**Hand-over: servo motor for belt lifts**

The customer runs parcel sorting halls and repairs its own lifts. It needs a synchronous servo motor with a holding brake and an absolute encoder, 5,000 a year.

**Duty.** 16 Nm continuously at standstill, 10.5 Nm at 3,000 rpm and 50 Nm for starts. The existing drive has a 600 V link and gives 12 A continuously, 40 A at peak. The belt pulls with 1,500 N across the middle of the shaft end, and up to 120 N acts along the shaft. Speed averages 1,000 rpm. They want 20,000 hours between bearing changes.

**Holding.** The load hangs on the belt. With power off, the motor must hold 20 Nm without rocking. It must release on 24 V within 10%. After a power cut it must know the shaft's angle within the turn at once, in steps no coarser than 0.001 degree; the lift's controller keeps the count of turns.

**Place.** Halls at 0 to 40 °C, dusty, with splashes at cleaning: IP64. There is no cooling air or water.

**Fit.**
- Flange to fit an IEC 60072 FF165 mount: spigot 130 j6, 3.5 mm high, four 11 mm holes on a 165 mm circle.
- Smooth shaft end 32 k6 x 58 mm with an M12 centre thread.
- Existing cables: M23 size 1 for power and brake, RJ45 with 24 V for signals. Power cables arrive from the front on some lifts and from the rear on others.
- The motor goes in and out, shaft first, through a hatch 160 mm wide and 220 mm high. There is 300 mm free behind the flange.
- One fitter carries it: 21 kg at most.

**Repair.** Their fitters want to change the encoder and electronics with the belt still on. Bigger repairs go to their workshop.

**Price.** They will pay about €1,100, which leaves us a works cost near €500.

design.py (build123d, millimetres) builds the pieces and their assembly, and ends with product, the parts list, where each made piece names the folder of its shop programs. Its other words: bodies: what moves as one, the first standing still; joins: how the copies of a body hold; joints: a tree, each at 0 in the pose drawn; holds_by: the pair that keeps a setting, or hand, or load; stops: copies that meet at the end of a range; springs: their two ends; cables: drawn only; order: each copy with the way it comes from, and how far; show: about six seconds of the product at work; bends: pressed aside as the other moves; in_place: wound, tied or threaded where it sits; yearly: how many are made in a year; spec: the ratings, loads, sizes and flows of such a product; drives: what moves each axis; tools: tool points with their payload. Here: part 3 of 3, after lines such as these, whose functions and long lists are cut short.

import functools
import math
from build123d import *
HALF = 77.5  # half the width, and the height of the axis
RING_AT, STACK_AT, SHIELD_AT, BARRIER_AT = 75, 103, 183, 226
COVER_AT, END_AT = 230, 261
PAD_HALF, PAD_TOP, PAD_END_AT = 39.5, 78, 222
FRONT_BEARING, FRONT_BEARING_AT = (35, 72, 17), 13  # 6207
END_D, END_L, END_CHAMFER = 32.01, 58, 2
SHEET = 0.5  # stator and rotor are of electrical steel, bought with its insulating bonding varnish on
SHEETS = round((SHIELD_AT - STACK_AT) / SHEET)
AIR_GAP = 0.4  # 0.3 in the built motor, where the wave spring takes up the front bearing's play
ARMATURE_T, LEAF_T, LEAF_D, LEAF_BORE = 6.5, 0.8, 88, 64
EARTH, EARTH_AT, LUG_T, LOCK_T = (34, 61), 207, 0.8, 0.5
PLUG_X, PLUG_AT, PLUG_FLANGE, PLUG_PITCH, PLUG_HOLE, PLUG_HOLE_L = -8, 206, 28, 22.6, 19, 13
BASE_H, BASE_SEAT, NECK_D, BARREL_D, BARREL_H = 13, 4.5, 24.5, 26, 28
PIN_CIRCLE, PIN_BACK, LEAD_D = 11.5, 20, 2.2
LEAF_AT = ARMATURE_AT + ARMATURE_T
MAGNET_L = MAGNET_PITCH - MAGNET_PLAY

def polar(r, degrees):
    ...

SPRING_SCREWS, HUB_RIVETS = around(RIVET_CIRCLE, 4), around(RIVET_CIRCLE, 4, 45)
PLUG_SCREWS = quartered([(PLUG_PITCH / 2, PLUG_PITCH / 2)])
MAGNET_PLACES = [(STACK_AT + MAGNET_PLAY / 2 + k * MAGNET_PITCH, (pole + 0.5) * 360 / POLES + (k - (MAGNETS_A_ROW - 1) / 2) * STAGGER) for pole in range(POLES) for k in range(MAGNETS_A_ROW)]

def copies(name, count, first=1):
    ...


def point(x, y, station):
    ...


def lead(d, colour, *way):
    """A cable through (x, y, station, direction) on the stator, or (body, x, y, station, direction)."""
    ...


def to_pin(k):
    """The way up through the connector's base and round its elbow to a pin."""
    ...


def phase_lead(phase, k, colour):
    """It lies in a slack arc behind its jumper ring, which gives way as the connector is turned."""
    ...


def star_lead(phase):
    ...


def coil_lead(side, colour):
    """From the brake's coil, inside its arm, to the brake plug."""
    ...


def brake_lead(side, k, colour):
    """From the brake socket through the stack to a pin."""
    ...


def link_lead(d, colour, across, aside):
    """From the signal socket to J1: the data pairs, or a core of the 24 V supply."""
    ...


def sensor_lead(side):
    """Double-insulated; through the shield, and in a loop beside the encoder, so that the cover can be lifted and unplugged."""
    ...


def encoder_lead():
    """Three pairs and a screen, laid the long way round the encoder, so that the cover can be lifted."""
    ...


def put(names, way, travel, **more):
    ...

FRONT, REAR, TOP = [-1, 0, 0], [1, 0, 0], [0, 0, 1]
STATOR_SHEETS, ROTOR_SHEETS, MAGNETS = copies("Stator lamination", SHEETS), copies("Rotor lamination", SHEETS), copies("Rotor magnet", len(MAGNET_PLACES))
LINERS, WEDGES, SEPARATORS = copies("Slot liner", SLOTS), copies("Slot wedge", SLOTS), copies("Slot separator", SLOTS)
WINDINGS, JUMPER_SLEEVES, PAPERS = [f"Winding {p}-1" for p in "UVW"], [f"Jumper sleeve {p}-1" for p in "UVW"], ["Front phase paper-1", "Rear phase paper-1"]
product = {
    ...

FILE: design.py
    # All screws but the earth screw take threadlocker, and the three joints of the housing take flange sealant; neither is listed
    "joins": [
        # The sheets of both packs are bonded by their varnish; the windings and their insulation by the impregnating resin.
        *[[a, b, "glue"] for pack in (STATOR_SHEETS, ROTOR_SHEETS) for a, b in zip(pack, pack[1:])],
        *[[liner, STATOR_SHEETS[SHEETS // 2], "glue"] for liner in LINERS],
        *[[strip, liner, "glue"] for strips in (WEDGES, SEPARATORS) for strip, liner in zip(strips, LINERS)],
        *[[paper, WINDINGS[0], "glue"] for paper in PAPERS], *[[sleeve, winding, "glue"] for sleeve, winding in zip(JUMPER_SLEEVES, WINDINGS)],
        *[[winding, LINERS[3 * k], "glue"] for k, winding in enumerate(WINDINGS)],
        ["Temperature sensor-1", "Winding W-1", "glue"], ["Star point-1", "Jumper sleeve V-1", "glue"], ["Resin skin-1", STATOR_SHEETS[SHEETS // 2], "glue"],
        *[[pin, "Intermediate ring-1", "press"] for pin in copies("Dowel", 2)], *[[pin, "Rear shield-1", "press"] for pin in copies("Dowel", 2, 3)],
        ["Dowel-5", "Intermediate ring-1", "press"], ["Dowel-6", "Front housing-1", "press"],
        # Brake hub and sleeve are warmed to go on; the bearings are pressed by their inner rings.
        *[[name, "Shaft-1", "press"] for name in [*ROTOR_SHEETS, *copies("Rotor end plate", 2), "Brake hub-1", "Shaft sleeve-1", "Front bearing inner ring-1", "Rear bearing inner ring-1"]],
        *[[name, ROTOR_SHEETS[round((z + MAGNET_L / 2 - STACK_AT) / SHEET)], "glue"] for name, (z, _) in zip(MAGNETS, MAGNET_PLACES)],
        ["Bandage-1", MAGNETS[1], "glue"], *[[ring, "Bandage-1", "glue"] for ring in copies("Securing ring", 2)],
        *[[putty, plate, "glue"] for putty, plate in zip(copies("Balancing putty", 2), copies("Rotor end plate", 2))],
        # Retaining compound fills the play of the coupling's hubs.
        ["Coupling hub-1", "Shaft-1", "glue"], ["Coupling hub-2", "Encoder shaft-1", "glue"],
        ["Brake coil-1", "Brake yoke-1", "glue"], *[[rivet, "Brake spring-1", "stake"] for rivet in copies("Rivet", len(HUB_RIVETS))],
        *[[header, "Interface board-1", "solder"] for header in ("Link header-1", "Encoder header-1", "Sensor header-1")],
        ["Lead sleeve-1", STATOR_SHEETS[SHEETS // 2], "glue"], ["Brake socket-1", "Intermediate ring-1", "glue"], ["Hot-surface sign-1", "Rear shield-1", "glue"],
        ["Lead grommet-1", "Rear shield-1", "press"], ["Brake plug-1", "Brake coil-1", "press"], ["Signal cap-1", "Signal socket-1", "press"],
        # Plugs, insert and pins latch by small catches that are not drawn
        ["Brake plug-1", "Brake socket-1", "press"], ["Six-way plug-1", "Link header-1", "press"], ["Seven-way plug-1", "Encoder header-1", "press"], ["Two-way plug-1", "Sensor header-1", "press"],
        ["Contact insert-1", "Connector elbow-1", "press"], *[[pin, "Contact insert-1", "press"] for pin in copies("Contact pin", 6)],
    ],
    "joints": [
        {"name": "shaft", "type": "hinge", "on": "stator", "moves": "rotor", "at": point(0, 0, FRONT_BEARING_AT), "axis": REAR},
        {"name": "brake", "type": "slide", "on": "rotor", "moves": "armature", "at": point(0, 0, LEAF_AT), "axis": FRONT, "range": [0, AIR_GAP], "holds_by": "load"},
        {"name": "swivel", "type": "hinge", "on": "stator", "moves": "elbow", "at": point(PLUG_X, PAD_TOP + BASE_H, PLUG_AT), "axis": TOP, "range": [-135, 195],
         "holds_by": ["Connector base-1", "Connector elbow-1"]},
    ],
    "stops": [{"joint": "brake", "at": AIR_GAP, "between": ["Brake armature-1", "Brake pole-1"]}, {"joint": "brake", "at": 0, "between": ["Brake armature-1", "Brake hub-1"]}],
    "springs": [{"copy": "Brake spring-1", "from": ["rotor", point(*HUB_RIVETS[0], LEAF_AT + LEAF_T)], "to": ["armature", point(*SPRING_SCREWS[0], LEAF_AT)]}],
    # The spring is clamped under these screws, which draw it along
    "bends": [["Brake spring-1", screw] for screw in copies("Spring screw", len(SPRING_SCREWS))],
    "drives": [{"joint": "shaft", "by": ["Winding U-1", "Rotor magnet-1"], "rated": 10.5, "peak": 50, "speed": 18000, "brake": True}],  # at 3000 rpm; 16 Nm at standstill, 6000 rpm at most
    "tools": [{"on": "Shaft-1", "at": point(0, 0, -END_L / 2), "payload_kg": 5}],  # a pulley or coupling on the shaft end, estimated

    # Supplies, all from the drive in its cabinet, which also holds the stop circuit (ramp down, drop the brake, torque off):
    #   motor, three phases from a 600 V link, 10.1 A at standstill and 37 A peak: three pins of the power connector, 1.5 mm2 leads to the windings, joined in the star point
    #   protective earth: the fourth pin, 1.5 mm2 lead to its own lug and screw in the rear shield
    #   brake, 24 V 0.9 A from the drive's brake output: the fifth and sixth pins, 0.5 mm2 leads through the stack, the brake plug and the coil's arm to the coil
    #   electronics, 24 V 0.1 A with two data pairs: signal socket, two cores and a data cable to J1 of the board, which makes 5 V and 3.3 V
    #   encoder, 5 V 0.1 A, clock and data pairs: cable from J2; Pt1000, with reinforced insulation: two leads from J3
    "cables": [
        phase_lead(0, 3, "black"), phase_lead(1, 4, "brown"), phase_lead(2, 5, "grey"), *[star_lead(k) for k in range(3)],
        lead(LEAD_D, "green", (EARTH[0] - 9.5, EARTH[1] + 5.5, EARTH_AT - 1.9, (-0.87, 0.5, 0)), (8, 63.5, PLUG_AT + 1, (-1, -0.1, 0)), *to_pin(0)),
        coil_lead(1, "red"), coil_lead(-1, "blue"), brake_lead(1, 1, "red"), brake_lead(-1, 2, "blue"), sensor_lead(0.6), sensor_lead(-0.6),
        link_lead(2, "grey", -1.25, 2), link_lead(1, "blue", 1.9, -1), link_lead(1, "red", 3.1, -3),
        encoder_lead(),
    ],
    "order": [
        {"put": ["Intermediate ring-1"]},
        put(copies("Dowel", 2), REAR, 10), put("Dowel-5", FRONT, 10), put("Brake socket-1", FRONT, 10),
        {"group": "wound stator", "steps": [
            {"put": [STATOR_SHEETS[0]]}, *[put(sheet, REAR, 2) for sheet in STATOR_SHEETS[1:]],
            put(LINERS, REAR, 90), put(SEPARATORS, REAR, 90), put(PAPERS[0], FRONT, 20), put(PAPERS[1], REAR, 20),
            *[{"put": [winding], "in_place": "wound"} for winding in WINDINGS], *[{"put": [sleeve], "in_place": "threaded"} for sleeve in JUMPER_SLEEVES], put(WEDGES, FRONT, 110),
            put("Temperature sensor-1", [0, 0, -1], 20), put("Star point-1", REAR, 10), {"put": ["Resin skin-1"], "in_place": "poured"}]},
        put("@wound stator", REAR, 30), put("Lead sleeve-1", REAR, 135),
        {"group": "rear shield", "steps": [
            {"put": ["Rear shield-1"]}, put(copies("Dowel", 2, 3), FRONT, 10), put("Earth lug-1", FRONT, 30), put("Lock washer-1", FRONT, 30), put("Earth screw-1", FRONT, 40), put("Wave spring-1", FRONT, 35)]},
        put("@rear shield", REAR, 35),
        put(copies("Sealing washer", 4), REAR, 15), put(copies("Tie screw", 4), REAR, 145),
        {"group": "rotor", "steps": [
            {"put": ["Shaft-1"]}, put("Rotor end plate-1", REAR, 125),
            {"group": "rotor pack", "steps": [{"put": [ROTOR_SHEETS[0]]}, *[put(sheet, REAR, 2) for sheet in ROTOR_SHEETS[1:]]]},
            put("@rotor pack", REAR, 115), put("Rotor end plate-2", REAR, 35),
            put(copies("Rotor rod", 2), FRONT, 100), put(copies("Rotor rod", 2, 3), REAR, 100),
            *[put(name, [0, *polar(1, a)], 15) for name, (_, a) in zip(MAGNETS, MAGNET_PLACES)],
            {"put": ["Bandage-1"], "in_place": "wound"}, put("Securing ring-1", FRONT, 160), put("Securing ring-2", REAR, 35),
            {"group": "armature and hub", "steps": [
                {"put": ["Brake armature-1"]}, put("Brake spring-1", REAR, 10), put(copies("Spring screw", len(SPRING_SCREWS)), REAR, 15), put("Brake hub-1", REAR, 45), put(copies("Rivet", len(HUB_RIVETS)), FRONT, 15)]},
            put("@armature and hub", FRONT, 140), {"put": ["Balancing putty-1"], "path": [[-8, 0, 0], [0, 0, 25]]}, put("Balancing putty-2", REAR, 30),
            {"group": "front end", "steps": [
                {"put": ["Front housing-1"]}, put("Dowel-6", REAR, 50),
                # Pole and yoke are ground to length and the magnet to thickness, so that the two pole faces lie level within 0.02; the brake is run in before it is tested.
                {"group": "brake body", "steps": [
                    {"put": ["Brake pole-1"]}, put("Brake centring ring-1", REAR, 25), put("Brake magnet-1", REAR, 25), put("Brake yoke-1", REAR, 25), put(copies("Yoke screw", 4), FRONT, 20),
                    put("Brake coil-1", REAR, 25), put("Brake plug-1", REAR, 10)]},
                put("@brake body", REAR, 50),
                put(["Front bearing inner ring-1", "Front bearing outer ring-1", *copies("Front bearing seal", 2)], FRONT, 40),
                {"group": "retainer", "steps": [{"put": ["Bearing retainer-1"]}, put(["Retainer flange seal-1", "Retainer nose seal-1"], REAR, 10)]},
                put("@retainer", FRONT, 20), put(copies("Retainer screw", 4), FRONT, 45)]},
            # The shaft stands in a tube, on its bare shoulder behind the end plate; the ram reaches the bearing's inner ring through the retainer, so that no press force passes through balls.
            put("@front end", FRONT, 140), put("Shaft sleeve-1", FRONT, 75),
            # For the rear bearing the shaft stands on its drive end.
            put(["Rear bearing inner ring-1", "Rear bearing outer ring-1", *copies("Rear bearing seal", 2)], REAR, 25), put("Coupling hub-1", REAR, 10), put("Set screw-1", TOP, 10)]},
        # A mandrel through the open rear shield holds the shaft's rear centre against the magnets' pull, until the rear bearing is in its seat.
        put("@rotor", FRONT, 150),
        put(copies("Housing screw", 8), FRONT, 95),
        put("Lead grommet-1", TOP, 8), put("Socket seal-1", TOP, 10),
        put(["Connector base-1", "Connector elbow-1"], TOP, 10),
        *[put(name, TOP, 45) if x > 0 else {"put": [name], "path": [[0, 0, 10.2], [0, math.copysign(15, y), 0]]} for name, (x, y) in zip(copies("Connector screw", 4), PLUG_SCREWS)],
        {"group": "insert", "steps": [{"put": ["Contact insert-1"]}, put(copies("Contact pin", 6), REAR, 30)]},
        put("@insert", FRONT, 32),
        put("Coupling disc-1", REAR, 15),
        {"group": "encoder", "steps": [{"put": ["Encoder-1", "Encoder shaft-1"]}, put("Coupling hub-2", FRONT, 12), put("Set screw-2", [0, 1, 0], 8)]},
        put("@encoder", REAR, 10), put(copies("Encoder screw", 3), REAR, 25),
        {"group": "barrier", "steps": [{"put": ["Thermal barrier-1"]}, put("Cover seal-2", FRONT, 5)]},
        put("@barrier", REAR, 25),
        # The seven-way and two-way plugs hang on slack leads, and go in as the cover is offered up
        {"group": "cover", "steps": [
            {"put": ["Encoder cover-1"]}, put("Socket seal-2", TOP, 10), put("Signal socket-1", TOP, 15),
            {"group": "board", "steps": [{"put": ["Interface board-1"]}, put(["Link header-1", "Encoder header-1", "Sensor header-1"], FRONT, 5)]},
            put("@board", FRONT, 35), put(copies("Board screw", 3), FRONT, 35), put(["Six-way plug-1", "Seven-way plug-1", "Two-way plug-1"], FRONT, 30), put("Cover seal-1", FRONT, 5)]},
        put("@cover", REAR, 30), put(copies("Cover screw", 4), REAR, 45),
        put("Lifting seal-1", TOP, 5), put("Lifting plug-1", TOP, 12), put("Hot-surface sign-1", TOP, 10), put("Connector cap-1", FRONT, 25), put("Signal cap-1", [0, 1, 0], 12),
    ],
    "show": [{"move": {"swivel": 180}, "seconds": 0.9}, {"move": {"swivel": 0}, "seconds": 0.7}, {"move": {"shaft": 720}, "seconds": 2}, {"move": {"shaft": 360}, "seconds": 1.2},
             {"move": {"shaft": 450}, "seconds": 0.6}, {"move": {"brake": AIR_GAP}, "seconds": 0.4}, {"move": {"brake": 0}, "seconds": 0.4}],
    "spec": {"grams": 18600, "size": [END_L + END_AT, 2 * HALF, None], "ip": 64, "mates": [["Front housing-1", "PCD 165"], ["Shaft-1", "M12"]],
             "loads": [{"joint": "shaft", "newton_metres": 50}, {"on": "Shaft-1", "newtons": 1500, "way": [0, 0, -1], "at": point(0, END_D / 2, -END_L / 2)}]},  # peak torque; belt pull, estimated
}
